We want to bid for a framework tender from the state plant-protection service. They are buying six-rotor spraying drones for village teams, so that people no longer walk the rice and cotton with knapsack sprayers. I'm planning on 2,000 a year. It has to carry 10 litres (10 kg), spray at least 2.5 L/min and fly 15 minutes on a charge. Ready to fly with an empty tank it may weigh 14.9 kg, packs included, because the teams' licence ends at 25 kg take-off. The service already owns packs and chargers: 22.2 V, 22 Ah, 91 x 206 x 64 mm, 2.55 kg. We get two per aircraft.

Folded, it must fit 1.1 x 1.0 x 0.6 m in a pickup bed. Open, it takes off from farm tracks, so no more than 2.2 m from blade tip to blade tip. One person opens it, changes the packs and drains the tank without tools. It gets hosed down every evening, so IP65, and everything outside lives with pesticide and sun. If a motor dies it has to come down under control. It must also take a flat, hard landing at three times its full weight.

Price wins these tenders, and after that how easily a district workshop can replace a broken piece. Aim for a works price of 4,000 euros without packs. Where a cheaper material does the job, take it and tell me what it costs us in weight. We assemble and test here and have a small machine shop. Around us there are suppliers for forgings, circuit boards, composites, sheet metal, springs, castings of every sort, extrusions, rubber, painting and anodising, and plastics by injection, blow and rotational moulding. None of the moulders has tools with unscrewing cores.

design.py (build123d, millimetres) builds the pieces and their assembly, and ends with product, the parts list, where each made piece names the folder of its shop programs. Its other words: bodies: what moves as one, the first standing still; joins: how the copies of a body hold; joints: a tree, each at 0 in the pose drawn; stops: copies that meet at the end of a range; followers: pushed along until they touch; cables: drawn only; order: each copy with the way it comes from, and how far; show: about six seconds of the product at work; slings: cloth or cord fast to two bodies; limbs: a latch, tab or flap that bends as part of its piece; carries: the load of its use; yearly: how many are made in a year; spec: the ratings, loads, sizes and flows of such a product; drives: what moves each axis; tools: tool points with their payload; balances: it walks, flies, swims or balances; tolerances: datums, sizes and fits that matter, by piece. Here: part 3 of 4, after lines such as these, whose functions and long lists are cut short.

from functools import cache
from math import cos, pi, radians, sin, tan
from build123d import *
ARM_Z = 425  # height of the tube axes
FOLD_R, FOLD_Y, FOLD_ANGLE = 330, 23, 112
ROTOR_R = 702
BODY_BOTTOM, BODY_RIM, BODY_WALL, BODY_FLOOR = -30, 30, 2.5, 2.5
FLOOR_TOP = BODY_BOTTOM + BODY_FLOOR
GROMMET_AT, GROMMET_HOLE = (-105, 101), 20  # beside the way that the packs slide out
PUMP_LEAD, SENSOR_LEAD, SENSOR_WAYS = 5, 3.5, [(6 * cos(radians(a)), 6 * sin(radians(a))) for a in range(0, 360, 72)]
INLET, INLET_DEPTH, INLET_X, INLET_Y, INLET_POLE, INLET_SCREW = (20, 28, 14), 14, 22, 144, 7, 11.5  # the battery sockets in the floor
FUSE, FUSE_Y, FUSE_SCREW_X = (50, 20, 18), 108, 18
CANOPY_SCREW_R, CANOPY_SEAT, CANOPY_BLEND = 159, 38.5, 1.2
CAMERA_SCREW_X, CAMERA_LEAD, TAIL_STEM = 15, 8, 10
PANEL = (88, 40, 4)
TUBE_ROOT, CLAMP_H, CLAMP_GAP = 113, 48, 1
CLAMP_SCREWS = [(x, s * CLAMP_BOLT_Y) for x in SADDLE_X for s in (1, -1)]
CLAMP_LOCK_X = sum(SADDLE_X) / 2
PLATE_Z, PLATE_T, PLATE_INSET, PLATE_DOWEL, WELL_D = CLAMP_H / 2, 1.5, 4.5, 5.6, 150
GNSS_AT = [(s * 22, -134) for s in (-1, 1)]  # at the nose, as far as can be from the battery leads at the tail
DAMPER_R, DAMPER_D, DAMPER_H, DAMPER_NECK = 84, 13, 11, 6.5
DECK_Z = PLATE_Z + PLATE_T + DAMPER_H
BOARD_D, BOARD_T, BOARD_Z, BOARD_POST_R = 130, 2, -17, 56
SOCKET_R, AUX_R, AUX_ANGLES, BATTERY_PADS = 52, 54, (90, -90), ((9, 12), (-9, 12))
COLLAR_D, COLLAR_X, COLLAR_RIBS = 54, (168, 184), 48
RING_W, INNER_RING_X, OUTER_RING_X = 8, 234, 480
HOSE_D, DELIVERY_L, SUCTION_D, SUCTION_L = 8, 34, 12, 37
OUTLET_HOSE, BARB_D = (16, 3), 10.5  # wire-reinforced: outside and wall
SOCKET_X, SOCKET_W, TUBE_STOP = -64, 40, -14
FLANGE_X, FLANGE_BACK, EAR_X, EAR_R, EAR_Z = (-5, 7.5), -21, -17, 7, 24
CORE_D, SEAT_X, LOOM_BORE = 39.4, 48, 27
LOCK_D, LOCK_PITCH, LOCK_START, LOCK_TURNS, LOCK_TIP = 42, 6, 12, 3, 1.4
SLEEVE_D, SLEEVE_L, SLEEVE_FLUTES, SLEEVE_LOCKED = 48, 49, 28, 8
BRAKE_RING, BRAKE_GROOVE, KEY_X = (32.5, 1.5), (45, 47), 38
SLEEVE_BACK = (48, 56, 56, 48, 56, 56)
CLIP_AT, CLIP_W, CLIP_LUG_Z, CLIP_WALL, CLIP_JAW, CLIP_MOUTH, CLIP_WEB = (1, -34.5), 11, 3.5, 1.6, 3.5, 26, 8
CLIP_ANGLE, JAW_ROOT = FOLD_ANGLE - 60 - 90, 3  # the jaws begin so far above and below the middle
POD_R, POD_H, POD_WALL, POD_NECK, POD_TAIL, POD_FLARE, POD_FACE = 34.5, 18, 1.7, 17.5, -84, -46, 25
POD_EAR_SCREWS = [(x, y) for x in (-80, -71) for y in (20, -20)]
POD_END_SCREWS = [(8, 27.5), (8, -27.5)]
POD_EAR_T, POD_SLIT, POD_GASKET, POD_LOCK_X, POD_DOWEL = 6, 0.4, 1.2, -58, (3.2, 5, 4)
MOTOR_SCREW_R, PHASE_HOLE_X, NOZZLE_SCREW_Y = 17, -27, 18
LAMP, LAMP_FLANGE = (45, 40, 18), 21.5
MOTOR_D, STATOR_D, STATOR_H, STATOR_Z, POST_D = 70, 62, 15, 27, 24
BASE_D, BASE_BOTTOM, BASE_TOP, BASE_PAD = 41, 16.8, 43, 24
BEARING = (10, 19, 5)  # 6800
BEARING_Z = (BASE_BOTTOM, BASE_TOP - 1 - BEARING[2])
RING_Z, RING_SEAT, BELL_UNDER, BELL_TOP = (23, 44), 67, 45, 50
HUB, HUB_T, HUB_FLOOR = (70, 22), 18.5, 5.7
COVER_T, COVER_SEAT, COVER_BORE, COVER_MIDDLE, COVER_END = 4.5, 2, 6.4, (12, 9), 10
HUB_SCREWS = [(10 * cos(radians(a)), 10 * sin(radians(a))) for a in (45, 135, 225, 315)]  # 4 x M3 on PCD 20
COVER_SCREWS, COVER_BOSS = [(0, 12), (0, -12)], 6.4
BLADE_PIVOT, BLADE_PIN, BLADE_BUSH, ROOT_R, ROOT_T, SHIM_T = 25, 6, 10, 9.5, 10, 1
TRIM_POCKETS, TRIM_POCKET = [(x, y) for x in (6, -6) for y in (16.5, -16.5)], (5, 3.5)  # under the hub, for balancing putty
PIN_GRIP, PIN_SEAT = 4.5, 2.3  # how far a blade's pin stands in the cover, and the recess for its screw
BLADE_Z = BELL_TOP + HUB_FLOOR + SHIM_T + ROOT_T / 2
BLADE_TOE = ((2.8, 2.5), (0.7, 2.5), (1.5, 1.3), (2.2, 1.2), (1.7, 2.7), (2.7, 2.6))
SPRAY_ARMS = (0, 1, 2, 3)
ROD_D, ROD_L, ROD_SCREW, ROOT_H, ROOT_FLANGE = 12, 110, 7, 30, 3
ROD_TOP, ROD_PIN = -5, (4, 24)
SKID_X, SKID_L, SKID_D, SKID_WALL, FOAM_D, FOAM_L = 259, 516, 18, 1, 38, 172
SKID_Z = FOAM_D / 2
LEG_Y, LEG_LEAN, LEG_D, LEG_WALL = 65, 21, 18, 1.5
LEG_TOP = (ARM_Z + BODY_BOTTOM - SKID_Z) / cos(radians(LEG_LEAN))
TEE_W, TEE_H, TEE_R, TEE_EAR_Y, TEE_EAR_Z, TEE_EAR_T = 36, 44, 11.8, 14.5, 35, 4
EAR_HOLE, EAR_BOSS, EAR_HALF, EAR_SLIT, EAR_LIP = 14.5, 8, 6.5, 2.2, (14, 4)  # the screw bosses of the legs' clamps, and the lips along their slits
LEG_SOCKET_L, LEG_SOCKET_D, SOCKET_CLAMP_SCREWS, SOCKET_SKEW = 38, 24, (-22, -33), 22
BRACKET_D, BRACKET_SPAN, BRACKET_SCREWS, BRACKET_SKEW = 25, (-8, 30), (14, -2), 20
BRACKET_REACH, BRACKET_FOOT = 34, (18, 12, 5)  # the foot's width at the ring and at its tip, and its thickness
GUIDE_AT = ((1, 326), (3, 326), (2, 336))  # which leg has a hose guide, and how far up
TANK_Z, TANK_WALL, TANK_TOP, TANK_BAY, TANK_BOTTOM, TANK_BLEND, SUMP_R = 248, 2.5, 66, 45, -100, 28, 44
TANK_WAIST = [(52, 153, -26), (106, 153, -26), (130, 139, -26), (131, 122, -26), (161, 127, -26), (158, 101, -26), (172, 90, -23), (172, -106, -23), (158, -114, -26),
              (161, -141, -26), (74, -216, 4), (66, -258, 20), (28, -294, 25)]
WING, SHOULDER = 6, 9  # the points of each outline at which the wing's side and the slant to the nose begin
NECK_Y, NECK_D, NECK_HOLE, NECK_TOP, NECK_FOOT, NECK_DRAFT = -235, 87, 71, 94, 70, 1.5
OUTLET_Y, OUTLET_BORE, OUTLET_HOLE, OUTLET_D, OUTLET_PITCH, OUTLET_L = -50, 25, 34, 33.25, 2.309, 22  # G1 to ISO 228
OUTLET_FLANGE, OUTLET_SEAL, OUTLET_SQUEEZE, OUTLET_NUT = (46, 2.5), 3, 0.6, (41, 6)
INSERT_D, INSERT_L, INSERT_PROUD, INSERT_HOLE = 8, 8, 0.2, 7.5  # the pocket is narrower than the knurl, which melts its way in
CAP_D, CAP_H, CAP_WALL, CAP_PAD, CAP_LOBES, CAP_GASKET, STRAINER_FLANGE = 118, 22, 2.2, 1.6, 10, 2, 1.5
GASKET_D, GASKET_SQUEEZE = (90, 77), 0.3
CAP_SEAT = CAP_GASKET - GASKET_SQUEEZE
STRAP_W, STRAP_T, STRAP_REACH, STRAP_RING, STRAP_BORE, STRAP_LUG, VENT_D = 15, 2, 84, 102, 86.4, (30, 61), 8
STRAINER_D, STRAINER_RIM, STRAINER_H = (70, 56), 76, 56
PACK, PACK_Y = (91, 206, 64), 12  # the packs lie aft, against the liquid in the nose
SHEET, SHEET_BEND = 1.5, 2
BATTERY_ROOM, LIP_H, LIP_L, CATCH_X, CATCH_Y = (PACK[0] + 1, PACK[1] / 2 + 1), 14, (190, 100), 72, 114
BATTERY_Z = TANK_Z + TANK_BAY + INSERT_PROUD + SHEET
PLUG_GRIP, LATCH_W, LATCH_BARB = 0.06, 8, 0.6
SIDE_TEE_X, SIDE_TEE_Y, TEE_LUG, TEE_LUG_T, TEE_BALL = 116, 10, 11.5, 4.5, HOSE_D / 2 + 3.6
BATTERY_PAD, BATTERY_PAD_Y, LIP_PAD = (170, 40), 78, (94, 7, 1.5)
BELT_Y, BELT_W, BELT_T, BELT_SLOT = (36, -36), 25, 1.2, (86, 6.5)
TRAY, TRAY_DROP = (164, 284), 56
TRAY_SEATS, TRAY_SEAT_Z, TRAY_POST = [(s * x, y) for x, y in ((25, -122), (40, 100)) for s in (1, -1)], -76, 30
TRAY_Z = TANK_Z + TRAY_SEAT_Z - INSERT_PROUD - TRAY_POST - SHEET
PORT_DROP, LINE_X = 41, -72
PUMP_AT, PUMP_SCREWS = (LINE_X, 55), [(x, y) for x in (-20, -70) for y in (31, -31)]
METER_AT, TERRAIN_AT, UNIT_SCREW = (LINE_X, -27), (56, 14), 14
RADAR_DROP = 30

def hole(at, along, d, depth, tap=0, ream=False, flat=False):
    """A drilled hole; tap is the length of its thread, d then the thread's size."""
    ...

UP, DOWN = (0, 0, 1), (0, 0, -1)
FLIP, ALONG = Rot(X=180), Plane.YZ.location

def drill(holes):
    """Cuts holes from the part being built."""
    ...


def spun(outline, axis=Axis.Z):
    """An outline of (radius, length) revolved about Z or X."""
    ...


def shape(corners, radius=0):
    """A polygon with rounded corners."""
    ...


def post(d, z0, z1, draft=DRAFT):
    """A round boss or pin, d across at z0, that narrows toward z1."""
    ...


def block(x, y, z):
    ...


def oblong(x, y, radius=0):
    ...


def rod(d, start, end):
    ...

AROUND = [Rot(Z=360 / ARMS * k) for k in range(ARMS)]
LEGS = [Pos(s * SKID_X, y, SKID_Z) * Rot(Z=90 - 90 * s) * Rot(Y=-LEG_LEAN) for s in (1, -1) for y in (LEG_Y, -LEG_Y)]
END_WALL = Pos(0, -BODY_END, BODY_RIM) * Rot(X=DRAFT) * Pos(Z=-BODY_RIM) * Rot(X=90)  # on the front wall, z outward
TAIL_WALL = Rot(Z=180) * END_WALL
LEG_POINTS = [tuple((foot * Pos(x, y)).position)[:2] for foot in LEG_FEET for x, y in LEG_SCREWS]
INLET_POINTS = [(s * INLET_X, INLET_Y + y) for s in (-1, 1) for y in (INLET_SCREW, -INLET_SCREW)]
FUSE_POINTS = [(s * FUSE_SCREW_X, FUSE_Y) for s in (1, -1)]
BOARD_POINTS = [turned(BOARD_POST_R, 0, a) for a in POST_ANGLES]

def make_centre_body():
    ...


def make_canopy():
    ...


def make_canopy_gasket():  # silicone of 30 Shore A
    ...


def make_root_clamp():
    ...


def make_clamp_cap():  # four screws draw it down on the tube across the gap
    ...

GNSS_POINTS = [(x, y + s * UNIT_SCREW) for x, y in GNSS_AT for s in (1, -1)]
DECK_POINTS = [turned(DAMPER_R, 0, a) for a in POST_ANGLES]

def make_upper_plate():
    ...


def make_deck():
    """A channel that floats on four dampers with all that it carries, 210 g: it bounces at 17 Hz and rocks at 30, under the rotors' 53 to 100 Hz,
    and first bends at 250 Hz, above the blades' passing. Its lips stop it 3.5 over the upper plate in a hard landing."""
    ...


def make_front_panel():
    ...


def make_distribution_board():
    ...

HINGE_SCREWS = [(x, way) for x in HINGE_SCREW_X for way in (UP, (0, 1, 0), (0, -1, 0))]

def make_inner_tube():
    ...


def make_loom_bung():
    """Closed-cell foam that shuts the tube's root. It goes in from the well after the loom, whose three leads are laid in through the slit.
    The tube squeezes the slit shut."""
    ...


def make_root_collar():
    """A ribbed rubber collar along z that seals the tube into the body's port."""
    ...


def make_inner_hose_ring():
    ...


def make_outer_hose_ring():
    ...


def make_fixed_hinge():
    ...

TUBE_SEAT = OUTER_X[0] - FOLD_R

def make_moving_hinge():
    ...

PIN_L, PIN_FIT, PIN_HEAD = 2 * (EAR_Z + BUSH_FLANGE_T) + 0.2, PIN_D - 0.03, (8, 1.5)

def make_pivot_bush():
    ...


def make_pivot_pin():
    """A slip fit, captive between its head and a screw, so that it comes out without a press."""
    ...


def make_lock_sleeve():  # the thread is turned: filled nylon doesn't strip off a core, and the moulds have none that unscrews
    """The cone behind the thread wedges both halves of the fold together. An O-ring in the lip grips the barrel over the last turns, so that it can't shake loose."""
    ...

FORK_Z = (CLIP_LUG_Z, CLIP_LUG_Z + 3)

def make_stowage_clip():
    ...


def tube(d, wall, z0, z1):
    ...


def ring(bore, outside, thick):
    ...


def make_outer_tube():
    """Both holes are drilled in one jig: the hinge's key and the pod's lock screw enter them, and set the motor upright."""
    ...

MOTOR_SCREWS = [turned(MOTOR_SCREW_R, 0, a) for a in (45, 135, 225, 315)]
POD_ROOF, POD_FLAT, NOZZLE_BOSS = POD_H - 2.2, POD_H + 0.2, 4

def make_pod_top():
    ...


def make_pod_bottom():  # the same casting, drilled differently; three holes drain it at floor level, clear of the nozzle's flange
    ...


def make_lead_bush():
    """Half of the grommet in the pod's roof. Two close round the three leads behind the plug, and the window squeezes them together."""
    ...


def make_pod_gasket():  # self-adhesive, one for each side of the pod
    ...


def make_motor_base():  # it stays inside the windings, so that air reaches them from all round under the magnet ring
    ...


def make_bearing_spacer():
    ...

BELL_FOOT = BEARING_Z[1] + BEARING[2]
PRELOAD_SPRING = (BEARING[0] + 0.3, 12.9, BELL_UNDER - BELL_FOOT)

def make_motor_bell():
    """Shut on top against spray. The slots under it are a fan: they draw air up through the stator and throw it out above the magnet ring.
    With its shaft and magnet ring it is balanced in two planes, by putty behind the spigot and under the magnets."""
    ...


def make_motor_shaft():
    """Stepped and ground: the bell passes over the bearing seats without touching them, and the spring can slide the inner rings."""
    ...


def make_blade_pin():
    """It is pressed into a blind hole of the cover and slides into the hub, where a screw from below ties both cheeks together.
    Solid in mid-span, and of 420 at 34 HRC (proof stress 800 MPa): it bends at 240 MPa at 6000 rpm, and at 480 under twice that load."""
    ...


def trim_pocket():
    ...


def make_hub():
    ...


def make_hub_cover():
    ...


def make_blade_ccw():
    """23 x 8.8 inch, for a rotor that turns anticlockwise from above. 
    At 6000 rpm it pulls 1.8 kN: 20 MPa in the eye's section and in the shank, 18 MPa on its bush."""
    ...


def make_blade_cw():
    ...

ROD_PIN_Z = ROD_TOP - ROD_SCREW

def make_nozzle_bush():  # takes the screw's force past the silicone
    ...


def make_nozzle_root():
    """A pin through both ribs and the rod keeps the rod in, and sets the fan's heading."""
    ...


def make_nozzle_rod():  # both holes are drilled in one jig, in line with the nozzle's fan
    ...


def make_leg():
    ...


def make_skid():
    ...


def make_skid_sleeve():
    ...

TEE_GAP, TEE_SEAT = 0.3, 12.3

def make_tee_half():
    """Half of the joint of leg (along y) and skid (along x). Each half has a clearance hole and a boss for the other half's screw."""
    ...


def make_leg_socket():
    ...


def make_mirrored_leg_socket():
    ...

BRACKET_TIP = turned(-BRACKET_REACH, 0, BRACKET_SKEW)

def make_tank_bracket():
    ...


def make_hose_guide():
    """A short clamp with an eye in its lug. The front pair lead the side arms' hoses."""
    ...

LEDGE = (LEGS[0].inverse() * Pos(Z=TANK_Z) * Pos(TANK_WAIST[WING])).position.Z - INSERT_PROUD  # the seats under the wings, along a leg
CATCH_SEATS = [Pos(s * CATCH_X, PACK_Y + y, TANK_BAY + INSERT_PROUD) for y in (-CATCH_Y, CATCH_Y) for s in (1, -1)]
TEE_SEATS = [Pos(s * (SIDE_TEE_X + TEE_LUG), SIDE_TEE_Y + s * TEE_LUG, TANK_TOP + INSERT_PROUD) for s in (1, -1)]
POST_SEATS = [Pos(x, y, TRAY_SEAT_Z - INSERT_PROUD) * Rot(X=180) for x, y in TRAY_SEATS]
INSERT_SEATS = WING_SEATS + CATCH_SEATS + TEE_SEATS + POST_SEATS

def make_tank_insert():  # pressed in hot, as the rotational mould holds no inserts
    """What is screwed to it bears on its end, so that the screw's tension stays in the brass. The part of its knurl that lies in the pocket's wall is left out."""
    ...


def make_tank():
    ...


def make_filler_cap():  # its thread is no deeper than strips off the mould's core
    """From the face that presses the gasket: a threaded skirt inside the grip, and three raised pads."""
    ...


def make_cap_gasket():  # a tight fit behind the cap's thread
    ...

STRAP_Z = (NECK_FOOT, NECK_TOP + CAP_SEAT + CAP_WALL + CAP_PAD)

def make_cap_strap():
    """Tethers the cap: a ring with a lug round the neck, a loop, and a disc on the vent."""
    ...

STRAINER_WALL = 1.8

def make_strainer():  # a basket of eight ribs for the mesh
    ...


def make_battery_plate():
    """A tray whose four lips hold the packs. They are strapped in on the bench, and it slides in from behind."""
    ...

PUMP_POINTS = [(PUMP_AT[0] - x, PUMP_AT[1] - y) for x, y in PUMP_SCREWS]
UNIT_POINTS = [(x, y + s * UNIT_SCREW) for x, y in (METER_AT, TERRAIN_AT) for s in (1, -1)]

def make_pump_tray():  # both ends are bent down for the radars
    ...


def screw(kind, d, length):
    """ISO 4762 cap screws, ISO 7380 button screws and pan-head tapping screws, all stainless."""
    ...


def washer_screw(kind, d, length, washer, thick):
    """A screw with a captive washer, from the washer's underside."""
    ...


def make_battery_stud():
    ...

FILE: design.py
def make_thumb_screw():
    with BuildPart() as thumb:
        add(spun([(0, -8), (1.5, -8), (2, -7.5), (2, 0), (7, 0), (7, 1.2), (4, 2), (4, 6), (8, 6), (8, 9.5), (0, 9.5)]))
        with PolarLocations(8.4, 16):
            add(rod(2, (0, 0, 5), (0, 0, 10)), mode=Mode.SUBTRACT)
    return thumb.part


def hexagon(across, high, bore=0):
    with BuildPart() as part:
        with BuildSketch():
            RegularPolygon(across / 2, 6, major_radius=False)
            if bore:
                Circle(bore / 2, mode=Mode.SUBTRACT)
        extrude(amount=high)
    return part.part


def make_lock_nut():
    with BuildPart() as nut:
        add([hexagon(5.5, 2.4, 3), spun([(1.5, 2.4), (2.6, 2.4), (2.2, 4), (1.5, 4)])])
    return nut.part


def stand_off(across, high, d, stud, depth):
    with BuildPart() as spacer:
        add([hexagon(across, high), rod(d, (0, 0, 0), (0, 0, -stud))])
        add(rod(d, (0, 0, high), (0, 0, high - depth)), mode=Mode.SUBTRACT)
    return spacer.part


def make_deck_damper():
    """A hollow silicone ball, from the top of the upper plate. Each end is buttoned into its sheet."""
    r, neck, half = DAMPER_D / 2, DAMPER_NECK / 2, DAMPER_H / 2
    outside = [(neck - 0.4, half + SHEET + 1.8), (neck + 1.1, half + SHEET + 0.4), (neck + 1.1, half + SHEET), (neck, half + SHEET), (neck, half), (r - 1.2, half), (r - 1.2, half - 1)]
    inside = [(1.8, half + SHEET + 1.8), (1.8, half - 1), (r - 2.2, half - 1.4)]
    with BuildPart() as damper:
        with BuildSketch(Plane.XZ):
            with BuildLine():
                for s in (1, -1):
                    Polyline([(x, half + s * z) for x, z in inside[::-1] + outside])
                for (x, z), belly in ((outside[-1], r), (inside[-1], r - 1)):
                    ThreePointArc((x, half + z), (belly, half), (x, half - z))
            make_face()
        revolve(axis=Axis.Z)
    return damper.part


def case(size, radius=3, holes=()):
    """A closed unit that stands on z = 0."""
    with BuildPart() as unit:
        with BuildSketch():
            RectangleRounded(size[0], size[1], radius)
        extrude(amount=size[2])
        chamfer(unit.faces().sort_by(Axis.Z)[-1].edges(), min(1, size[2] / 4))
        if holes:
            drill(holes)
    return unit.part


def make_bearing_inner_ring():
    return spun([(5, 0), (6.45, 0), (6.45, 1.5), (5.9, 2.2), (5.9, 2.8), (6.45, 3.5), (6.45, 5), (5, 5)])


def make_bearing_outer_ring():
    """With its shields, and its balls as one bead in the raceway."""
    return spun([(6.55, 0.3), (8.1, 0.3), (8.1, 0), (9.5, 0), (9.5, 5), (8.1, 5), (8.1, 4.7), (6.55, 4.7), (6.55, 3.55), (5.95, 2.78), (5.95, 2.22), (6.55, 1.45)])


def make_stator():
    """62 x 15, 24 wound teeth."""
    r, top = STATOR_D / 2, STATOR_Z + STATOR_H
    with BuildPart() as stator:
        add(spun([(POST_D / 2, STATOR_Z), (21.5, STATOR_Z), (22.5, STATOR_Z - 2.5), (28.5, STATOR_Z - 2.5), (29.5, STATOR_Z), (r, STATOR_Z),
                  (r, top), (29.5, top), (28.5, top + 2), (22.5, top + 2), (21.5, top), (POST_D / 2, top)]))
        with BuildSketch(Plane.XY.offset(STATOR_Z - 3)):
            with PolarLocations(27, 24, start_angle=7.5):
                Rectangle(11.5, 1)
        extrude(amount=STATOR_H + 6, mode=Mode.SUBTRACT)
    return stator.part


def make_magnet_ring():
    """A steel ring with 28 magnets."""
    with BuildPart() as rotor:
        add(tube(MOTOR_D, (MOTOR_D - RING_SEAT) / 2, *RING_Z))
        with BuildSketch(Plane.XY.offset(STATOR_Z - 0.4)):
            with PolarLocations(STATOR_D / 2 + 1.6, 28):
                Rectangle(2.2, 5.8)
        extrude(amount=STATOR_H)
    return rotor.part


ESC, ESC_X = (40, 28, 12), -2
LAMP_BACK = POD_FACE - 4.1
PHASE_SOCKET = Pos(0, ESC[1] / 2 - 1, ESC[2]) * Rot(Z=-90)  # on the controller, open toward -y


def make_motor_controller():
    with BuildPart() as esc:
        add([case(ESC), PHASE_SOCKET * socket(MR60)])
    return esc.part


def make_bell_putty():
    """A bead inside the magnet ring, under the magnets. Its size and place differ from motor to motor; one is drawn."""
    with BuildPart() as bead:
        with BuildSketch(Plane.XZ):
            add(oblong((RING_SEAT / 2 - 1.6, RING_SEAT / 2), (RING_Z[0] + 0.6, RING_Z[0] + 3)))
        revolve(axis=Axis.Z, revolution_arc=25)
    return bead.part


def make_hub_putty():
    """How much, and in which of the hub's four pockets, differs from propeller to propeller; one is drawn."""
    return trim_pocket().split(Plane.XY.offset(TRIM_POCKET[1] / 2), Keep.TOP)


def make_arm_lamp():
    with BuildPart() as lamp:
        with BuildSketch():
            with Locations((LAMP[0] - 90, 0)):
                Circle(90)
            add(oblong((LAMP_BACK, 50), (-LAMP[1] / 2, LAMP[1] / 2)), mode=Mode.INTERSECT)
        extrude(amount=LAMP[2] / 2, both=True)
        fillet(lamp.faces().sort_by(Axis.X)[-1].edges(), 2)
        add(block((LAMP_BACK, LAMP_BACK + 1.5), (-LAMP_FLANGE, LAMP_FLANGE), (-11, 11)))
    return lamp.part


NOZZLE_INLET, NOZZLE_SEAT = (-24, 0, -12), 9


def make_nozzle():
    """A flat-fan nozzle in its holder, with a push-in inlet; z = 0 is the end of the rod."""
    bore = ROD_D / 2 + 0.05
    with BuildPart() as nozzle:
        add(spun([(bore, 14), (8.5, 14), (8.5, -22), (12, -22), (12, -36), (5, -38), (4, -44), (0.7, -44), (2, -36), (2, -8), (0, -8), (0, 0), (bore, 0)]))
        add(rod(14, (-4, 0, NOZZLE_INLET[2]), NOZZLE_INLET))
        add(rod(7, (0, bore + 1, ROD_SCREW), (0, NOZZLE_SEAT, ROD_SCREW)))
        add([rod(5, (0, 0, NOZZLE_INLET[2]), NOZZLE_INLET), rod(3.1, (0, 0, ROD_SCREW), (0, NOZZLE_SEAT, ROD_SCREW))], mode=Mode.SUBTRACT)
    return nozzle.part


def push_fitting(ports):
    """A push-in elbow, tee or cross: each port is (end, bore, depth of its socket)."""
    with BuildPart() as fitting:
        Sphere(max(bore for end, bore, depth in ports) / 2 + 3.6)
        add([rod(bore + 6, (0, 0, 0), end) for end, bore, depth in ports])
        for end, bore, depth in ports:
            way = Vector(end).normalized()
            add([rod(bore, end, Vector(end) - way * depth), rod(bore - 3 - 0.1 * way.Z - 0.2 * way.Y, end, -way * 2)], mode=Mode.SUBTRACT)
    return fitting.part


TEE_REACH, TEE_DEPTH, ELBOW_REACH, ELBOW_BARB = 26, 17, 32, 20  # push-in fittings for 8 mm tube, and the elbow's hose tail
HOSE_TEE = [(end, HOSE_D - 0.1, TEE_DEPTH) for end in ((TEE_REACH, 0, 0), (-TEE_REACH, 0, 0), (0, TEE_REACH, 0))]
HOSE_CROSS = [*HOSE_TEE, ((0, -TEE_REACH, 0), HOSE_D - 0.1, TEE_DEPTH)]
PORT_Z = TRAY_Z - PORT_DROP
FILTER_RIM, FLY_NUT, SPIGOT_SEAT = 1.7, 13, TANK_WALL + OUTLET_SEAL - OUTLET_SQUEEZE
ELBOW_SEAT = TANK_Z + TANK_BOTTOM - OUTLET_L - FILTER_RIM - PORT_Z
PUMP_HOLES = [hole((x, y, 0), DOWN, 4, 8, tap=8, flat=True) for x, y in PUMP_SCREWS]
PUMP_PORT, PUMP_HEAD, PUMP_END, PUMP_BORE = 38, 26, -95, 4.5


def make_outlet_bulkhead():
    """From the tank's underside; its flange lies inside, on the seal."""
    r, bore, (flange, thick) = OUTLET_D / 2, OUTLET_BORE / 2, OUTLET_FLANGE
    return spun([(bore, -OUTLET_L), (r - 0.8, -OUTLET_L), (r, 0.8 - OUTLET_L), (r, SPIGOT_SEAT), (flange / 2, SPIGOT_SEAT), (flange / 2, SPIGOT_SEAT + thick), (bore, SPIGOT_SEAT + thick)])


def make_outlet_elbow():
    """Its fly nut unscrews by hand, to free the filter once the pump has emptied the tank through the drain tap. The barbs and the swivel are left out."""
    r = OUTLET_D / 2
    with BuildPart() as elbow:
        Sphere(9.5)
        add([rod(15, (0, 0, 0), (0, ELBOW_BARB - ELBOW_REACH, 0)), rod(BARB_D, (0, 0, 0), (0, -ELBOW_REACH, 0)), rod(16, (0, 0, 4), (0, 0, ELBOW_SEAT))])
        with Locations((0, 0, ELBOW_SEAT)):
            add(spun([(0, -3), (r + 3, -3), (r + 3, FLY_NUT), (r, FLY_NUT), (r, 0), (0, 0)]))
            with PolarLocations(r + 3, 12):
                add(rod(2.6, (0, 0, -2), (0, 0, FLY_NUT - 1)))
        add([rod(11, (0, 0, -2), (0, 0, ELBOW_SEAT)), rod(7.5, (0, 0, 0), (0, -ELBOW_REACH, 0))], mode=Mode.SUBTRACT)
    return elbow.part


def make_hose_tee():
    with BuildPart() as tee:
        add(Pos(Z=-TEE_BALL) * block((-TEE_LUG - 5, -4.5), (4.5, TEE_LUG + 5), (0, TEE_LUG_T)))
        add(rod(4.3, (-TEE_LUG, TEE_LUG, -10), (-TEE_LUG, TEE_LUG, 0)), mode=Mode.SUBTRACT)
        add(push_fitting(HOSE_TEE))
    return tee.part


def make_drain_tap():
    """From the end of its stem, which sits in the pump's cross. It is drawn shut, with its lever across; the barbs are left out."""
    stem, tail, body = HOSE_D / 2, BARB_D / 2, TEE_DEPTH + 0.3
    with BuildPart() as tap:
        add(spun([(0, 0), (stem, 0), (stem, body), (8, body), (8, 33), (tail, 33), (tail, 47), (0, 47)]))
        add([rod(5, (0, 0, 25), (-13, 0, 25)), block((-15, -12), (-12, 12), (21, 29))])
        add([rod(5, (0, 0, -1), (0, 0, 21)), rod(7.5, (0, 0, 29), (0, 0, 48))], mode=Mode.SUBTRACT)
    return tap.part


def make_pump():
    """123 x 76 x 52, hanging from its feet; 10.5 inlet at +y, 6.5 outlet at -y. Barbs and valves are left out."""
    with BuildPart() as pump:
        add(Plane.YZ.location * Pos(0, -28, -12) * case((2 * PUMP_HEAD, 48, 40), 10))
        add(rod(46, (-12, 0, -27), (PUMP_END, 0, -27)))
        add([block((x - 6, x + 6), (-36, 36), (-8, 0)) for x in {x for x, y in PUMP_SCREWS}])
        add([rod(BARB_D, (0, 0, -PORT_DROP), (0, PUMP_PORT, -PORT_DROP)), rod(6.5, (0, 0, -PORT_DROP), (0, -PUMP_PORT, -PORT_DROP))])
        add(rod(PUMP_BORE, (0, -PUMP_PORT, -PORT_DROP), (0, PUMP_PORT, -PORT_DROP)), mode=Mode.SUBTRACT)
        drill(PUMP_HOLES)
    return pump.part


def ear_clip(hose):
    """A one-ear hose clip, pinched shut, along z."""
    with BuildPart() as clip:
        with BuildSketch():
            Circle(hose / 2 + 0.4)
            add(oblong((hose / 2, hose / 2 + 2.8), (-2, 2), 0.8))
            Circle(hose / 2 - 0.1, mode=Mode.SUBTRACT)
        extrude(amount=2.5, both=True)
    return clip.part


UNIT_HOLES = [hole((0, s * UNIT_SCREW, 0), UP, 3, 6, tap=6, flat=True) for s in (1, -1)]
METER, METER_PORT, TERRAIN_RADAR, OBSTACLE_RADAR = (28, 36, 50), 30, (54, 54, 20), (50, 66, 16)


def make_flow_meter():
    with BuildPart() as meter:
        add(case(METER, 5, UNIT_HOLES))
        add(rod(BARB_D, (0, -METER_PORT, PORT_DROP), (0, METER_PORT, PORT_DROP)))
        add(rod(7.5, (0, -METER_PORT, PORT_DROP), (0, METER_PORT, PORT_DROP)), mode=Mode.SUBTRACT)
    return meter.part

CAMERA_HOLES = [hole((s * CAMERA_SCREW_X, 0, 0), UP, 3, 7, tap=7, flat=True) for s in (1, -1)]


def make_camera():
    """A camera between two lamps, looking along z."""
    with BuildPart() as camera:
        with BuildSketch():
            SlotOverall(98, 30)
        extrude(amount=26)
        with BuildSketch():
            add(shape([(-25, -13), (-20, -18), (20, -18), (25, -13), (25, 13), (20, 18), (-20, 18), (-25, 13)]))
        extrude(amount=27)
        add(spun([(0, 27), (7, 27), (7, 34), (5.5, 35), (4.5, 34), (0, 35)]))
        add([Pos(X=s * 36) * post(20, 26, 24, 30) for s in (1, -1)], mode=Mode.SUBTRACT)
        drill(CAMERA_HOLES)
    return camera.part


def make_tail_lamp():
    with BuildPart() as lamp:
        add([case((33, 14, 3), 4), rod(TAIL_STEM - 0.15, (0, 0, 0), (0, 0, -8))])
    return lamp.part


def make_grommet():
    """It seals and grips each lead; the slits through which they are laid in are left out."""
    r, top = GROMMET_HOLE / 2, BODY_FLOOR + 2
    with BuildPart() as grommet:
        add(spun([(PUMP_LEAD / 2, -1.5), (r + 1.2, -1.5), (r + 1.2, 0), (r, 0), (r, BODY_FLOOR), (r + 1.2, BODY_FLOOR), (r - 0.5, top), (PUMP_LEAD / 2, top)]))
        add([rod(SENSOR_LEAD, (x, y, -2), (x, y, top)) for x, y in SENSOR_WAYS], mode=Mode.SUBTRACT)
    return grommet.part


XT60, XT30, MR60 = (17, 15.6, 8.2), (13, 10.2, 5.2), (13, 21, 8)


def socket(size):
    """A keyed right-angle power socket that opens toward +x."""
    long, wide, high = size
    with BuildPart() as part:
        add(block((0, long), (-wide / 2, wide / 2), (0, high)))
        add(plug_nose(size, PLUG_GRIP), mode=Mode.SUBTRACT)
    return part.part


def plug_nose(size, narrower=0, depth=7):
    long, wide, high = size
    w, top = (wide - narrower) / 2 - 1, high - 1
    with BuildPart() as nose:
        extrude(Plane.YZ.offset(long) * shape([(-w, 1), (w - 1, 1), (w, 2), (w, top - 1), (w - 1, top), (-w, top)]), depth, dir=(-1, 0, 0))
    return nose.part


def plug(size, depth=7):
    long, wide, high = size
    with BuildPart() as part:
        add([plug_nose(size, 0, depth), block((long, long + 12), (-wide / 2, wide / 2), (0, high))])
    return part.part


INLET_SEAT = INLET[0] - BODY_FLOOR
INLET_HOLES = [hole((INLET_SEAT, 0, INLET[2] / 2 + s * INLET_SCREW), (-1, 0, 0), 3, 4, tap=4, flat=True) for s in (1, -1)]
FUSE_HOLES = [hole((s * FUSE_SCREW_X, 0, 0), UP, 3, 6, tap=6, flat=True) for s in (1, -1)]


def make_battery_socket():
    """Its flange lies on the floor inside, and its mouth is flush with the underside."""
    long, wide, high = INLET
    with BuildPart() as inlet:
        add(block((0, long), (-wide / 2, wide / 2), (0, high)))
        add(block((INLET_SEAT - 4, INLET_SEAT), (-wide / 2 - 1.5, wide / 2 + 1.5), (high / 2 - INLET_SCREW - 4, high / 2 + INLET_SCREW + 4)))
        add([plug_nose(INLET, PLUG_GRIP, INLET_DEPTH), block((long - 5.5, long - 2), (-LATCH_W / 2, LATCH_W / 2), (0.3, 1))], mode=Mode.SUBTRACT)
        drill(INLET_HOLES)
    return inlet.part


def make_battery_plug():
    """A tongue, rooted at its tip, latches in the socket until a thumb presses it."""
    long, w = INLET[0], LATCH_W / 2
    span = (long - INLET_DEPTH + 2, long + 12)
    with BuildPart() as part:
        add(plug(INLET, INLET_DEPTH))
        add([block(span, (-w - 1, w + 1), (2.2, 3.4)), block(span, (w, w + 1), (0, 3)), block(span, (-w - 1, -w), (0, 3))], mode=Mode.SUBTRACT)
        extrude(Plane.XZ * shape([(long - 5, 1), (long - 2.1, 1), (long - 2.1, 1 - LATCH_BARB)]), w - 0.5, both=True)
    return part.part


def make_battery_strap():
    """It lies under the packs, and comes out through the slots under the plate's side lips."""
    out = BATTERY_ROOM[0] + SHEET
    right = [(PACK[0], BELT_T), (out, BELT_SLOT[1] - SHEET), (out, LIP_H - SHEET), (PACK[0], PACK[2] + PAD_T)]
    inside = shape(right + [(-x, z) for x, z in right[::-1]])
    with BuildPart() as strap:
        with BuildSketch(Plane.XZ):
            add(inside)
            offset(amount=BELT_T)
            add(inside, mode=Mode.SUBTRACT)
        extrude(amount=BELT_W / 2, both=True)
    return strap.part


def make_strainer_mesh():
    top, bottom, low = STRAINER_D[0] / 2 - STRAINER_WALL - 0.64, STRAINER_D[1] / 2 - STRAINER_WALL + 0.29, STRAINER_WALL - STRAINER_H
    return spun([(0, low), (bottom, low), (top, -4), (top - 0.4, -4), (bottom - 0.35, low + 0.4), (0, low + 0.4)])


def make_outlet_filter():
    """A cone on a rubber rim that seals the elbow to the bulkhead; the mesh in its windows is left out."""
    r = OUTLET_D / 2 - 1
    with BuildPart() as cone:
        add(spun([(10, 0.15 - 2), (r, 0.15 - 2), (r, 0.15), (11.4, 0.15), (8, 34), (0, 34), (0, 33), (6.8, 33), (10, 0)]))
        with PolarLocations(0, 3, angular_range=180):
            add(block((-12, 12), (-2.5, 2.5), (3, 31)), mode=Mode.SUBTRACT)
    return cone.part


def make_breather():
    return spun([(1.5, -CAP_WALL - CAP_PAD - 3.5), (VENT_D / 2 + 0.1, -CAP_WALL - CAP_PAD - 3.5), (VENT_D / 2 + 0.1, 0), (6, 0), (5, 1), (1.5, 1)])


CONTROLLER, GNSS, RADIO, POWER_MODULE, PAD_T = (54, 72, 16), (42, 42, 12), (30, 22, 11), (46, 24, 14), 2
DECK_SIDE = 63


def foam_pad(long, wide):
    with BuildPart() as foam:
        with BuildSketch():
            RectangleRounded(long, wide, 4)
        extrude(amount=PAD_T)
    return foam.part


def make_controller_pad():
    return foam_pad(CONTROLLER[0] - 4, CONTROLLER[1] - 4)


def make_battery_pad():
    return foam_pad(*BATTERY_PAD)


def make_lip_pad():  # self-adhesive; it keeps the packs off the battery plate's lips
    with BuildPart() as foam:
        with BuildSketch():
            Rectangle(*LIP_PAD[:2])
        extrude(amount=LIP_PAD[2])
    return foam.part


# ---------------------------------------------------------------- where things stand

CENTRE = Pos(Z=ARM_Z)
ARM = [CENTRE * turn for turn in AROUND]
HINGE = [arm * Pos(X=FOLD_R) for arm in ARM]
SWUNG = [hinge * Pos(Y=FOLD_Y) * Rot(Z=FOLD_ANGLE) * Pos(Y=-FOLD_Y) for hinge in HINGE]
POD = [swung * Pos(X=ROTOR_R - FOLD_R) for swung in SWUNG]
CLIP = [hinge * Pos(CLIP_AT) * Rot(Z=CLIP_ANGLE) for hinge in HINGE]
SIDES = (-1, 1)
PIVOTS = [pod * Pos(0, s * BLADE_PIVOT, BELL_TOP) for pod in POD for s in SIDES]
BLADES = [[pod * Pos(0, s * BLADE_PIVOT, BLADE_Z) * Rot(Z=180 + s * toe) for s, toe in zip(SIDES, BLADE_TOE[k])] for k, pod in enumerate(POD)]
SPRAYS = [POD[k] * Pos(Z=-POD_H) for k in SPRAY_ARMS]
NOZZLES = [spray * Pos(Z=ROD_TOP - ROD_L) for spray in SPRAYS]
TANK = Pos(Z=TANK_Z)
NECK = TANK * Pos(0, NECK_Y, NECK_TOP)
OUTLET = TANK * Pos(0, OUTLET_Y, TANK_BOTTOM)
TRAY_UNDER, BATTERY = Pos(Z=TRAY_Z), Pos(0, PACK_Y, BATTERY_Z)
LIP_PADS = [BATTERY * Rot(Z=90 * k) * Pos(BATTERY_ROOM[k % 2], y, LIP_H - SHEET - LIP_PAD[1] / 2) * Rot(Z=180) * ALONG
            for k in range(4) for y in ((0,) if k % 2 else (LIP_L[0] / 4, -LIP_L[0] / 4))]
PLATE_TOP = CENTRE * Pos(Z=PLATE_Z + PLATE_T)
DECK_TOP = CENTRE * Pos(Z=DECK_Z + SHEET)
BOARD_TOP = CENTRE * Pos(Z=BOARD_Z + BOARD_T)
ARM_SOCKETS = [BOARD_TOP * turn * Pos(X=SOCKET_R) for turn in AROUND]
AUX_SOCKETS = [BOARD_TOP * Rot(Z=a) * Pos(X=AUX_R) for a in AUX_ANGLES]
ESCS = [pod * Pos(ESC_X, 0, -POD_ROOF) for pod in POD]
SOCKET_HANDS = (-1, 1, 1, -1)  # the ears of each socket turn away from the side arm; -1 is the mirrored one
SOCKETS = [leg * Pos(Z=LEG_TOP) * Rot(Z=-hand * SOCKET_SKEW) for leg, hand in zip(LEGS, SOCKET_HANDS)]
BRACKETS = [leg * Pos(Z=LEDGE) * Rot(Z=-BRACKET_SKEW) for leg in LEGS]
GUIDES = [LEGS[k] * Pos(Z=z) * Rot(X=90 - 90 * SOCKET_HANDS[k]) for k, z in GUIDE_AT]
ON_EAR = lambda z, hand=1: Pos(EAR_HOLE, hand * (EAR_HALF + 0.05), z) * Rot(X=-90 * hand)
TEES = [leg * Rot(Z=a) * ALONG for leg in LEGS for a in (0, 180)]
SKIDS = [Pos(s * SKID_X, 0, SKID_Z) * Rot(Y=-s * LEG_LEAN) * Rot(X=90) for s in (1, -1)]
RADARS = [TRAY_UNDER * Rot(Z=a) * Pos(0, TRAY[1] / 2, -RADAR_DROP) * Rot(X=-90) * Rot(Z=90) for a in (180, 0)]
ON_LINE = lambda y: Pos(LINE_X, y, PORT_Z) * Rot(X=-90)  # on the line of the pump's ports, z with the flow
DELIVERY_Y = PUMP_AT[1] + PUMP_HEAD + 0.5
PUMP_CROSS = Pos(LINE_X, DELIVERY_Y + DELIVERY_L - TEE_DEPTH + TEE_REACH, PORT_Z) * Rot(Z=180)
SUCTION_CLIPS = (METER_AT[1] + METER_PORT - 5, PUMP_AT[1] - PUMP_PORT + 5)
OUTLET_CLIPS = (Pos(X=-LINE_X) * ON_LINE(OUTLET_Y - ELBOW_REACH + 8), ON_LINE(METER_AT[1] - METER_PORT + 5))
SIDE_TEES = [Pos(s * SIDE_TEE_X, SIDE_TEE_Y, TANK_Z + TANK_TOP + INSERT_PROUD + TEE_BALL) * Rot(Z=-90 * s) for s in (1, -1)]
INLETS = [CENTRE * Plane((s * INLET_X, INLET_Y + INLET[2] / 2, BODY_BOTTOM + INLET[0]), x_dir=DOWN, z_dir=(0, -1, 0)).location for s in SIDES]
FUSE_AT = CENTRE * Pos(0, FUSE_Y, FLOOR_TOP)
WASHER3, WASHER_SCREW3, WASHER_SCREW4, PLATE_SCREW, PIN_SCREW = (3.2, 7, 0.5), (3, 10, 9, 0.8), (4, 10, 12, 1), (3, 35, 9, 0.8), (3, 5, 9, 0.8)
TUBE_SCREW = (3, 12, 7, 0.5)
WAVE_GAP = HUB_T - HUB_FLOOR - 2 * SHIM_T - ROOT_T


def hose(d, wall, route):
    with BuildPart() as swept:
        with BuildSketch(Plane(route @ 0, z_dir=route % 0)):
            Circle(d / 2)
            Circle(d / 2 - wall, mode=Mode.SUBTRACT)
        sweep(path=route)
    return swept.part


def riser_hose(s):
    """From the pump's cross, round one side of the tank and under the side arm, to the tee on the tank."""
    low, high, out = PUMP_CROSS.position, SIDE_TEES[s < 0].position, Vector(s, 0, 0)
    seat, flank = out * (TEE_REACH - TEE_DEPTH + 0.2), s * (TANK_WAIST[WING][0] + 4)
    with BuildLine() as route:
        FilletPolyline(low + seat, (s * 124, low.Y, low.Z), (flank, high.Y, TANK_Z - 50), (flank, high.Y, high.Z), high + seat, radius=3.5 * HOSE_D)
    return hose(HOSE_D, 1, route.wire())


def make_outlet_hose():
    """A loop from the elbow to the flow meter, which lets the elbow drop clear of the filter.
    Left free it bends to a radius of 31; its steel spiral keeps it round down to 20, and under suction."""
    turn = OUTLET_Y - ELBOW_REACH - 4
    with BuildLine() as route:
        Line((0, OUTLET_Y - ELBOW_REACH + ELBOW_BARB, PORT_Z), (0, turn, PORT_Z))
        ThreePointArc((0, turn, PORT_Z), (LINE_X / 2, turn + LINE_X / 2, PORT_Z), (LINE_X, turn, PORT_Z))
        Line((LINE_X, turn, PORT_Z), (LINE_X, METER_AT[1] - METER[1] / 2 - 0.5, PORT_Z))
    return hose(*OUTLET_HOSE, route.wire())


if __name__ == "__main__":
    m3x6, m3x10, m3x12, m3x25 = screw("button", 3, 6), screw("cap", 3, 10), screw("cap", 3, 12), screw("cap", 3, 25)
    floor_screw, m4x8, key = washer_screw("button", *WASHER_SCREW3), screw("cap", 4, 8), spun([(0, 0), (1.2, 0), (1.5, 0.3), (1.5, 5.7), (1.2, 6), (0, 6)])
    root_clamp, clamp_cap, inner_tube, bung, collar, outer_tube = make_root_clamp(), make_clamp_cap(), make_inner_tube(), make_loom_bung(), make_root_collar(), make_outer_tube()
    brake_ring, socket_screw, plate_screw = Solid.make_torus(sum(BRAKE_RING) / 2, BRAKE_RING[1] / 2), washer_screw("cap", *WASHER_SCREW4), washer_screw("cap", *PLATE_SCREW)
    fixed_hinge, moving_hinge, sleeve, clip = make_fixed_hinge(), make_moving_hinge(), make_lock_sleeve(), make_stowage_clip()
    bush, pin, inner_ring, outer_ring = make_pivot_bush(), make_pivot_pin(), make_inner_hose_ring(), make_outer_hose_ring()
    pod_top, pod_bottom, base, spacer, bell, shaft = make_pod_top(), make_pod_bottom(), make_motor_base(), make_bearing_spacer(), make_motor_bell(), make_motor_shaft()
    preload, stator, magnets, esc, phase_plug, lamp = ring(*PRELOAD_SPRING), make_stator(), make_magnet_ring(), make_motor_controller(), plug(MR60), make_arm_lamp()
    race_in, race_out = make_bearing_inner_ring(), make_bearing_outer_ring()
    hub, cover, blade_cw, blade_ccw = make_hub(), make_hub_cover(), make_blade_cw(), make_blade_ccw()
    blade_pin, blade_bush = make_blade_pin(), ring(BLADE_PIN + 0.03, BLADE_BUSH, ROOT_T)
    shim, wave = ring(6.2, 16, SHIM_T), ring(6.4, 12, WAVE_GAP)
    washer3, washer6, lock_nut, damper = ring(3.2, 9, 0.8), ring(6.4, 12, 1.6), make_lock_nut(), make_deck_damper()
    pin_screw, tube_screw, bell_putty, hub_putty = washer_screw("button", *PIN_SCREW), washer_screw("cap", *TUBE_SCREW), make_bell_putty(), make_hub_putty()
    rod_pin, outlet_clip = tube(ROD_PIN[0] + 0.04, 0.5, -ROD_PIN[1] / 2, ROD_PIN[1] / 2), ear_clip(OUTLET_HOSE[0])  # the pin's slit is left out
    nozzle_root, nozzle_bush, nozzle_rod, nozzle = make_nozzle_root(), make_nozzle_bush(), make_nozzle_rod(), make_nozzle()
    washer, pod_dowel, inlet, battery_plug, suction_clip = ring(*WASHER3), ring(*POD_DOWEL), make_battery_socket(), make_battery_plug(), ear_clip(SUCTION_D)
    leg, bracket, guide, tee, skid, foam = make_leg(), make_tank_bracket(), make_hose_guide(), make_tee_half(), make_skid(), make_skid_sleeve()
    leg_socket, mirrored_socket = make_leg_socket(), make_mirrored_leg_socket()
    insert, tray_post, stud, thumb_screw = make_tank_insert(), stand_off(8, TRAY_POST, 4, 7, 10), make_battery_stud(), make_thumb_screw()
    pack, strap, lip_pad, hose_tee = case(PACK, 4), make_battery_strap(), make_lip_pad(), make_hose_tee()
    xt60, xt60_plug, xt30, xt30_plug = socket(XT60), plug(XT60), socket(XT30), plug(XT30)
    pod_gasket, lead_bush, gnss, radar = make_pod_gasket(), make_lead_bush(), case(GNSS, 16, UNIT_HOLES), case(OBSTACLE_RADAR, 6, UNIT_HOLES)
    assembly = Compound(children=[
        CENTRE * make_centre_body(),  # Centre body-1
        CENTRE * make_canopy(),  # Canopy-1
        CENTRE * Pos(Z=BODY_RIM) * make_canopy_gasket(),  # Canopy gasket-1
        *[arm * Pos(CANOPY_SCREW_R, 0, CANOPY_SEAT) * washer for arm in ARM],  # Sealing washer
        *[arm * Pos(CANOPY_SCREW_R, 0, CANOPY_SEAT + WASHER3[2]) * screw("button", 3, 20) for arm in ARM],  # Canopy screw
        CENTRE * END_WALL * make_front_panel(),  # Front panel-1
        CENTRE * END_WALL * Pos(Z=PANEL[2]) * make_camera(),  # Camera-1
        *[CENTRE * END_WALL * Pos(s * CAMERA_SCREW_X, 0, -BODY_WALL) * FLIP * m3x12 for s in SIDES],  # Camera screw
        CENTRE * TAIL_WALL * make_tail_lamp(),  # Tail lamp-1
        CENTRE * Pos(*GROMMET_AT, BODY_BOTTOM) * make_grommet(),  # Grommet-1
        *[at * inlet for at in INLETS],  # Battery socket
        *[CENTRE * Pos(x, y, BODY_BOTTOM) * FLIP * m3x6 for x, y in INLET_POINTS],  # Battery socket screw
        FUSE_AT * case(FUSE, 3, FUSE_HOLES),  # Main fuse-1
        *[CENTRE * Pos(x, y, BODY_BOTTOM) * FLIP * m3x6 for x, y in FUSE_POINTS],  # Fuse screw
        CENTRE * Pos(Z=BOARD_Z) * make_distribution_board(),  # Distribution board-1
        *[BOARD_TOP * Pos(p) * screw("tapping", 2.9, 9.5) for p in BOARD_POINTS],  # Board screw
        *[at * xt60 for at in ARM_SOCKETS],  # Arm socket
        *[at * xt60_plug for at in ARM_SOCKETS],  # Arm plug
        *[at * xt30 for at in AUX_SOCKETS],  # Accessory socket
        *[at * xt30_plug for at in AUX_SOCKETS],  # Accessory plug
        *[arm * FLIP * root_clamp for arm in ARM],  # Root clamp
        *[arm * clamp_cap for arm in ARM],  # Clamp cap
        *[arm * Pos(x, y, BODY_BOTTOM) * FLIP * floor_screw for arm in ARM for x, y in CLAMP_SCREWS],  # Floor screw
        *[arm * Pos(CLAMP_LOCK_X, 0, BODY_BOTTOM) * FLIP * screw("button", 3, 16) for arm in ARM],  # Lower tube screw
        CENTRE * Pos(Z=PLATE_Z) * make_upper_plate(),  # Upper plate-1
        *[arm * Pos(x, y, PLATE_Z + PLATE_T) * plate_screw for arm in ARM for x, y in CLAMP_SCREWS],  # Plate screw
        *[arm * Pos(CLAMP_LOCK_X, 0, PLATE_Z + PLATE_T) * tube_screw for arm in ARM],  # Upper tube screw
        *[PLATE_TOP * Pos(p) * damper for p in DECK_POINTS],  # Deck damper
        CENTRE * Pos(Z=DECK_Z) * make_deck(),  # Deck-1
        DECK_TOP * make_controller_pad(),  # Controller pad-1
        DECK_TOP * Pos(Z=PAD_T) * case(CONTROLLER),  # Flight controller-1
        *[PLATE_TOP * Pos(p) * gnss for p in GNSS_AT],  # Satellite receiver
        *[CENTRE * Pos(x, y, PLATE_Z) * FLIP * m3x6 for x, y in GNSS_POINTS],  # Receiver screw
        DECK_TOP * Pos(X=-DECK_SIDE) * Rot(Z=90) * case(RADIO),  # Radio-1
        DECK_TOP * Pos(X=DECK_SIDE) * Rot(Z=90) * case(POWER_MODULE),  # Power module-1
        *[arm * Pos(X=COLLAR_X[0]) * ALONG * collar for arm in ARM],  # Root collar
        *[arm * inner_tube for arm in ARM],  # Inner tube
        *[arm * Pos(X=TUBE_ROOT) * ALONG * bung for arm in ARM],  # Loom bung
        *[arm * Pos(X=INNER_RING_X) * ALONG * inner_ring for arm in ARM],  # Inner hose ring
        *[hinge * fixed_hinge for hinge in HINGE],  # Fixed hinge
        *[hinge * Plane(Vector(x, 0, 0) + Vector(way) * SOCKET_W / 2, z_dir=way).location * m3x6 for hinge in HINGE for x, way in HINGE_SCREWS],  # Hinge screw
        *[hinge * Pos(Y=FOLD_Y) * turn * Pos(Z=EAR_Z) * bush for hinge in HINGE for turn in (Pos(), FLIP)],  # Pivot bush
        *[at * clip for at in CLIP],  # Stowage clip
        *[at * Pos(Z=FORK_Z[1]) * screw("button", 3, 18) for at in CLIP],  # Clip screw
        *[at * Pos(Z=-FORK_Z[1]) * FLIP * lock_nut for at in CLIP],  # Clip nut
        *[at * moving_hinge for at in SWUNG],  # Moving hinge
        *[at * Pos(0, FOLD_Y, -PIN_L / 2) * FLIP * pin for at in SWUNG],  # Pivot pin
        *[at * Pos(0, FOLD_Y, PIN_L / 2) * washer3 for at in SWUNG],  # Pivot washer
        *[at * Pos(0, FOLD_Y, PIN_L / 2 + 0.8) * m3x6 for at in SWUNG],  # Pivot screw
        *[at * Pos(X=TUBE_SEAT) * ALONG * outer_tube for at in SWUNG],  # Outer tube
        *[at * Pos(KEY_X, CORE_D / 2 - 0.15) * Rot(X=90) * key for at in SWUNG],  # Tube key
        *[at * Pos(X=SLEEVE_LOCKED + back) * ALONG * Rot(Z=360 * back / LOCK_PITCH) * sleeve for at, back in zip(SWUNG, SLEEVE_BACK)],  # Lock sleeve
        *[at * Pos(X=SLEEVE_LOCKED + back + sum(BRAKE_GROOVE) / 2) * ALONG * brake_ring for at, back in zip(SWUNG, SLEEVE_BACK)],  # Sleeve brake ring
        *[at * Pos(X=OUTER_RING_X - FOLD_R) * ALONG * outer_ring for at in SWUNG],  # Outer hose ring
        *[pod * pod_top for pod in POD],  # Pod top
        *[pod * FLIP * pod_bottom for pod in POD],  # Pod bottom
        *[pod * Pos(Z=POD_GASKET / 2 - POD_SLIT) * turn * Pos(Z=-POD_GASKET / 2) * pod_gasket for pod in POD for turn in (Pos(), FLIP)],  # Pod gasket
        *[pod * Pos(x, y, -POD_DOWEL[2] / 2) * pod_dowel for pod in POD for x, y in POD_END_SCREWS],  # Pod spacer
        *[pod * Pos(POD_LOCK_X, 0, -POD_FLAT) * FLIP * m3x6 for pod in POD],  # Pod lock screw
        *[pod * Pos(x, y, POD_EAR_T) * m3x12 for pod in POD for x, y in POD_EAR_SCREWS],  # Pod clamp screw
        *[pod * Pos(x, y, -POD_H) * FLIP * m3x25 for pod in POD for x, y in POD_END_SCREWS],  # Pod end screw
        *[at * esc for at in ESCS],  # Motor controller
        *[at * PHASE_SOCKET * phase_plug for at in ESCS],  # Phase plug
        *[pod * lamp for pod in POD],  # Arm lamp
        *[pod * base for pod in POD],  # Motor base
        *[pod * Pos(x, y, POD_ROOF) * FLIP * screw("cap", 3, 8) for pod in POD for x, y in MOTOR_SCREWS],  # Motor screw
        *[pod * Pos(PHASE_HOLE_X, 0, POD_ROOF) * Rot(Z=a) * lead_bush for pod in POD for a in (0, 180)],  # Lead bush
        *[pod * stator for pod in POD],  # Stator
        *[pod * Pos(Z=z) * race_out for pod in POD for z in BEARING_Z],  # Bearing outer ring
        *[pod * Pos(Z=z) * race_in for pod in POD for z in BEARING_Z],  # Bearing inner ring
        *[pod * Pos(Z=BEARING_Z[0] + BEARING[2]) * spacer for pod in POD],  # Bearing spacer
        *[pod * bell for pod in POD],  # Motor bell
        *[pod * Pos(Z=BELL_FOOT) * preload for pod in POD],  # Preload spring
        *[pod * magnets for pod in POD],  # Magnet ring
        *[pod * bell_putty for pod in POD],  # Bell putty
        *[pod * shaft for pod in POD],  # Motor shaft
        *[pod * Pos(Z=BASE_BOTTOM) * FLIP * washer6 for pod in POD],  # Shaft washer
        *[pod * Pos(Z=BASE_BOTTOM - 1.6) * FLIP * screw("button", 6, 10) for pod in POD],  # Shaft screw
        *[pod * Pos(Z=BELL_TOP) * hub for pod in POD],  # Hub
        *[pod * Pos(*TRIM_POCKETS[0], BELL_TOP) * hub_putty for pod in POD],  # Hub putty
        *[at * Pos(Z=HUB_T) * blade_pin for at in PIVOTS],  # Blade pin
        *[at * Pos(Z=PIN_SEAT) * FLIP * pin_screw for at in PIVOTS],  # Blade pin screw
        *[at * Pos(Z=-ROOT_T / 2) * blade_bush for pair in BLADES for at in pair],  # Blade bush
        *[at * Pos(Z=HUB_FLOOR + z) * shim for at in PIVOTS for z in (0, SHIM_T + ROOT_T)],  # Blade washer
        *[at * Pos(Z=HUB_FLOOR + 2 * SHIM_T + ROOT_T) * wave for at in PIVOTS],  # Wave washer
        *[at * blade_cw for pair in BLADES[0::2] for at in pair],  # Clockwise blade
        *[at * blade_ccw for pair in BLADES[1::2] for at in pair],  # Anticlockwise blade
        *[pod * Pos(Z=BELL_TOP + HUB_T) * cover for pod in POD],  # Hub cover
        *[pod * Pos(x, y, BELL_TOP + HUB_T + COVER_SEAT) * m3x10 for pod in POD for x, y in COVER_SCREWS],  # Cover screw
        *[pod * Pos(x, y, BELL_TOP + HUB_T + COVER_SEAT) * m3x25 for pod in POD for x, y in HUB_SCREWS],  # Hub screw
        *[at * nozzle_root for at in SPRAYS],  # Nozzle root
        *[at * Pos(Y=s * NOZZLE_SCREW_Y) * FLIP * nozzle_bush for at in SPRAYS for s in SIDES],  # Nozzle bush
        *[at * Pos(0, s * NOZZLE_SCREW_Y, -ROOT_FLANGE) * FLIP * m3x6 for at in SPRAYS for s in SIDES],  # Nozzle screw
        *[at * Pos(Z=ROD_TOP) * nozzle_rod for at in SPRAYS],  # Nozzle rod
        *[at * Pos(Z=ROD_PIN_Z) * Rot(X=90) * rod_pin for at in SPRAYS],  # Rod pin
        *[at * nozzle for at in NOZZLES],  # Nozzle
        *[at * Pos(0, NOZZLE_SEAT, ROD_SCREW) * Rot(X=-90) * screw("tapping", 2.9, 9.5) for at in NOZZLES],  # Rod screw
        *[at * leg_socket for at, hand in zip(SOCKETS, SOCKET_HANDS) if hand > 0],  # Leg socket
        *[at * mirrored_socket for at, hand in zip(SOCKETS, SOCKET_HANDS) if hand < 0],  # Mirrored leg socket
        *[Pos(x, y, ARM_Z + FLOOR_TOP) * socket_screw for x, y in LEG_POINTS],  # Socket screw
        *[at * ON_EAR(z, hand) * m3x12 for at, hand in zip(SOCKETS, SOCKET_HANDS) for z in SOCKET_CLAMP_SCREWS],  # Leg clamp screw
        *[at * leg for at in LEGS],  # Leg
        *[at * guide for at in GUIDES],  # Hose guide
        *[at * ON_EAR(0) * m3x12 for at in GUIDES],  # Guide screw
        *[at * bracket for at in BRACKETS],  # Tank bracket
        *[at * ON_EAR(z) * m3x12 for at in BRACKETS for z in BRACKET_SCREWS],  # Bracket clamp screw

        *[at * Pos(*BRACKET_TIP, -BRACKET_FOOT[2]) * FLIP * screw("cap", 4, 12) for at in BRACKETS],  # Tank screw
        *[at * tee for at in TEES],  # Tee half
        *[at * Pos(-TEE_EAR_Y, TEE_EAR_Z, TEE_EAR_T) * screw("tapping", 2.9, 13) for at in TEES],  # Tee screw
        *[at * Pos(Z=TEE_SEAT) * screw("tapping", 2.9, 9.5) for at in TEES],  # Skid screw
        *[at * skid for at in SKIDS],  # Skid
        *[at * turn * Pos(Z=SKID_L / 2 - FOAM_L) * foam for at in SKIDS for turn in (Pos(), FLIP)],  # Skid sleeve
        TANK * make_tank(),  # Tank-1
        *[TANK * seat * insert for seat in INSERT_SEATS],  # Tank insert
        NECK * Pos(Z=-GASKET_SQUEEZE) * make_cap_gasket(),  # Cap gasket-1
        NECK * make_strainer(),  # Strainer-1
        NECK * make_strainer_mesh(),  # Strainer mesh-1
        NECK * Pos(Z=CAP_SEAT) * make_filler_cap(),  # Filler cap-1
        TANK * Pos(Y=NECK_Y) * make_cap_strap(),  # Cap strap-1
        TANK * Pos(0, NECK_Y, STRAP_Z[1] + STRAP_T) * make_breather(),  # Breather-1
        OUTLET * make_outlet_bulkhead(),  # Outlet bulkhead-1
        OUTLET * Pos(Z=SPIGOT_SEAT - OUTLET_SEAL) * ring(OUTLET_D, OUTLET_FLANGE[0], OUTLET_SEAL),  # Outlet seal-1
        OUTLET * FLIP * hexagon(*OUTLET_NUT, OUTLET_D),  # Outlet nut-1
        OUTLET * Pos(Z=-OUTLET_L) * make_outlet_filter(),  # Outlet filter-1
        Pos(0, OUTLET_Y, PORT_Z) * make_outlet_elbow(),  # Outlet elbow-1
        Pos() * make_outlet_hose(),  # Outlet hose-1
        *[at * outlet_clip for at in OUTLET_CLIPS],  # Outlet clip
        ON_LINE(METER_AT[1] + METER[1] / 2 + 0.5) * tube(SUCTION_D, 1.25, 0, SUCTION_L),  # Suction hose-1
        *[ON_LINE(y) * suction_clip for y in SUCTION_CLIPS],  # Suction clip
        ON_LINE(DELIVERY_Y) * tube(HOSE_D, 1, 0, DELIVERY_L),  # Delivery hose-1
        ON_LINE(PUMP_AT[1] + PUMP_PORT - 5) * ear_clip(HOSE_D),  # Delivery clip-1
        PUMP_CROSS * push_fitting(HOSE_CROSS),  # Pump cross-1
        ON_LINE(PUMP_CROSS.position.Y + TEE_REACH - TEE_DEPTH + 0.2) * make_drain_tap(),  # Drain tap-1
        Pos() * riser_hose(1),  # Right riser hose-1
        Pos() * riser_hose(-1),  # Left riser hose-1
        TRAY_UNDER * make_pump_tray(),  # Pump tray-1
        *[TANK * seat * tray_post for seat in POST_SEATS],  # Tray post
        *[TRAY_UNDER * Pos(p) * FLIP * socket_screw for p in TRAY_SEATS],  # Tray screw
        TRAY_UNDER * Pos(PUMP_AT) * Rot(Z=180) * make_pump(),  # Pump-1
        *[TRAY_UNDER * Pos(x, y, SHEET) * m4x8 for x, y in PUMP_POINTS],  # Pump screw
        TRAY_UNDER * Pos(METER_AT) * FLIP * make_flow_meter(),  # Flow meter-1
        TRAY_UNDER * Pos(TERRAIN_AT) * FLIP * case(TERRAIN_RADAR, 8, UNIT_HOLES),  # Terrain radar-1
        *[at * radar for at in RADARS],  # Obstacle radar
        *[TRAY_UNDER * Pos(x, y, SHEET) * m3x6 for x, y in UNIT_POINTS],  # Sensor screw
        *[at * Pos(0, s * UNIT_SCREW, -SHEET) * FLIP * m3x6 for at in RADARS for s in SIDES],  # Radar screw
        *[at * hose_tee for at in SIDE_TEES],  # Hose tee
        *[TANK * seat * Pos(Z=TEE_LUG_T) * screw("button", 4, 12) for seat in TEE_SEATS],  # Hose tee screw
        BATTERY * Pos(Z=-SHEET) * make_battery_plate(),  # Battery plate-1
        *[TANK * seat * stud for seat in CATCH_SEATS[:2]],  # Battery stud
        *[TANK * seat * Pos(Z=SHEET) * thumb_screw for seat in CATCH_SEATS[2:]],  # Battery plate screw
        *[BATTERY * Pos(Y=s * BATTERY_PAD_Y) * make_battery_pad() for s in SIDES],  # Battery pad
        *[at * lip_pad for at in LIP_PADS],  # Lip pad
        *[BATTERY * Pos(s * PACK[0] / 2, 0, PAD_T) * pack for s in SIDES],  # Battery pack
        *[BATTERY * Pos(Y=y) * strap for y in BELT_Y],  # Battery strap
        *[at * battery_plug for at in INLETS],  # Battery plug
    ])


# ---------------------------------------------------------------- the product

def made(name, material, finish, **more):
    return name, dict(folder=name.lower().replace(" ", "_"), material=material, finish=finish, **more)


def bought(name, what, finish="stainless steel", **more):
    return name, dict(bought=what, finish=finish, **more)


def spot(frame, x=0, y=0, z=0):
    return [round(v, 3) for v in (frame * Pos(x, y, z)).position]


def way(frame, x=0, y=0, z=0):
    return [round(v, 5) for v in ((frame * Pos(x, y, z)).position - frame.position).normalized()]


def of(name, k, each=1):
    """The copies of a piece that belong to the k-th arm or leg."""
    return [f"{name}-{k * each + i + 1}" for i in range(each)]


def one(name, k):
    return f"{name}-{k + 1}"


def blade(k, i):
    return f"{'Anticlockwise' if k % 2 else 'Clockwise'} blade-{k // 2 * 2 + i + 1}"


NYLON, DIE_CAST, BAR, PROFILE = "PA6-GF30", "aluminium A380", "aluminium 6061-T6", "aluminium 6063-T6"
GREY, DARK, BLACK_ANODISED = "#58585a paint", "#3c3c3e plastic", "#1e1e20 anodised aluminium"
MOTOR = "outrunner motor kit 6215, 180 rpm/V, 50 V 1150 W continuous"
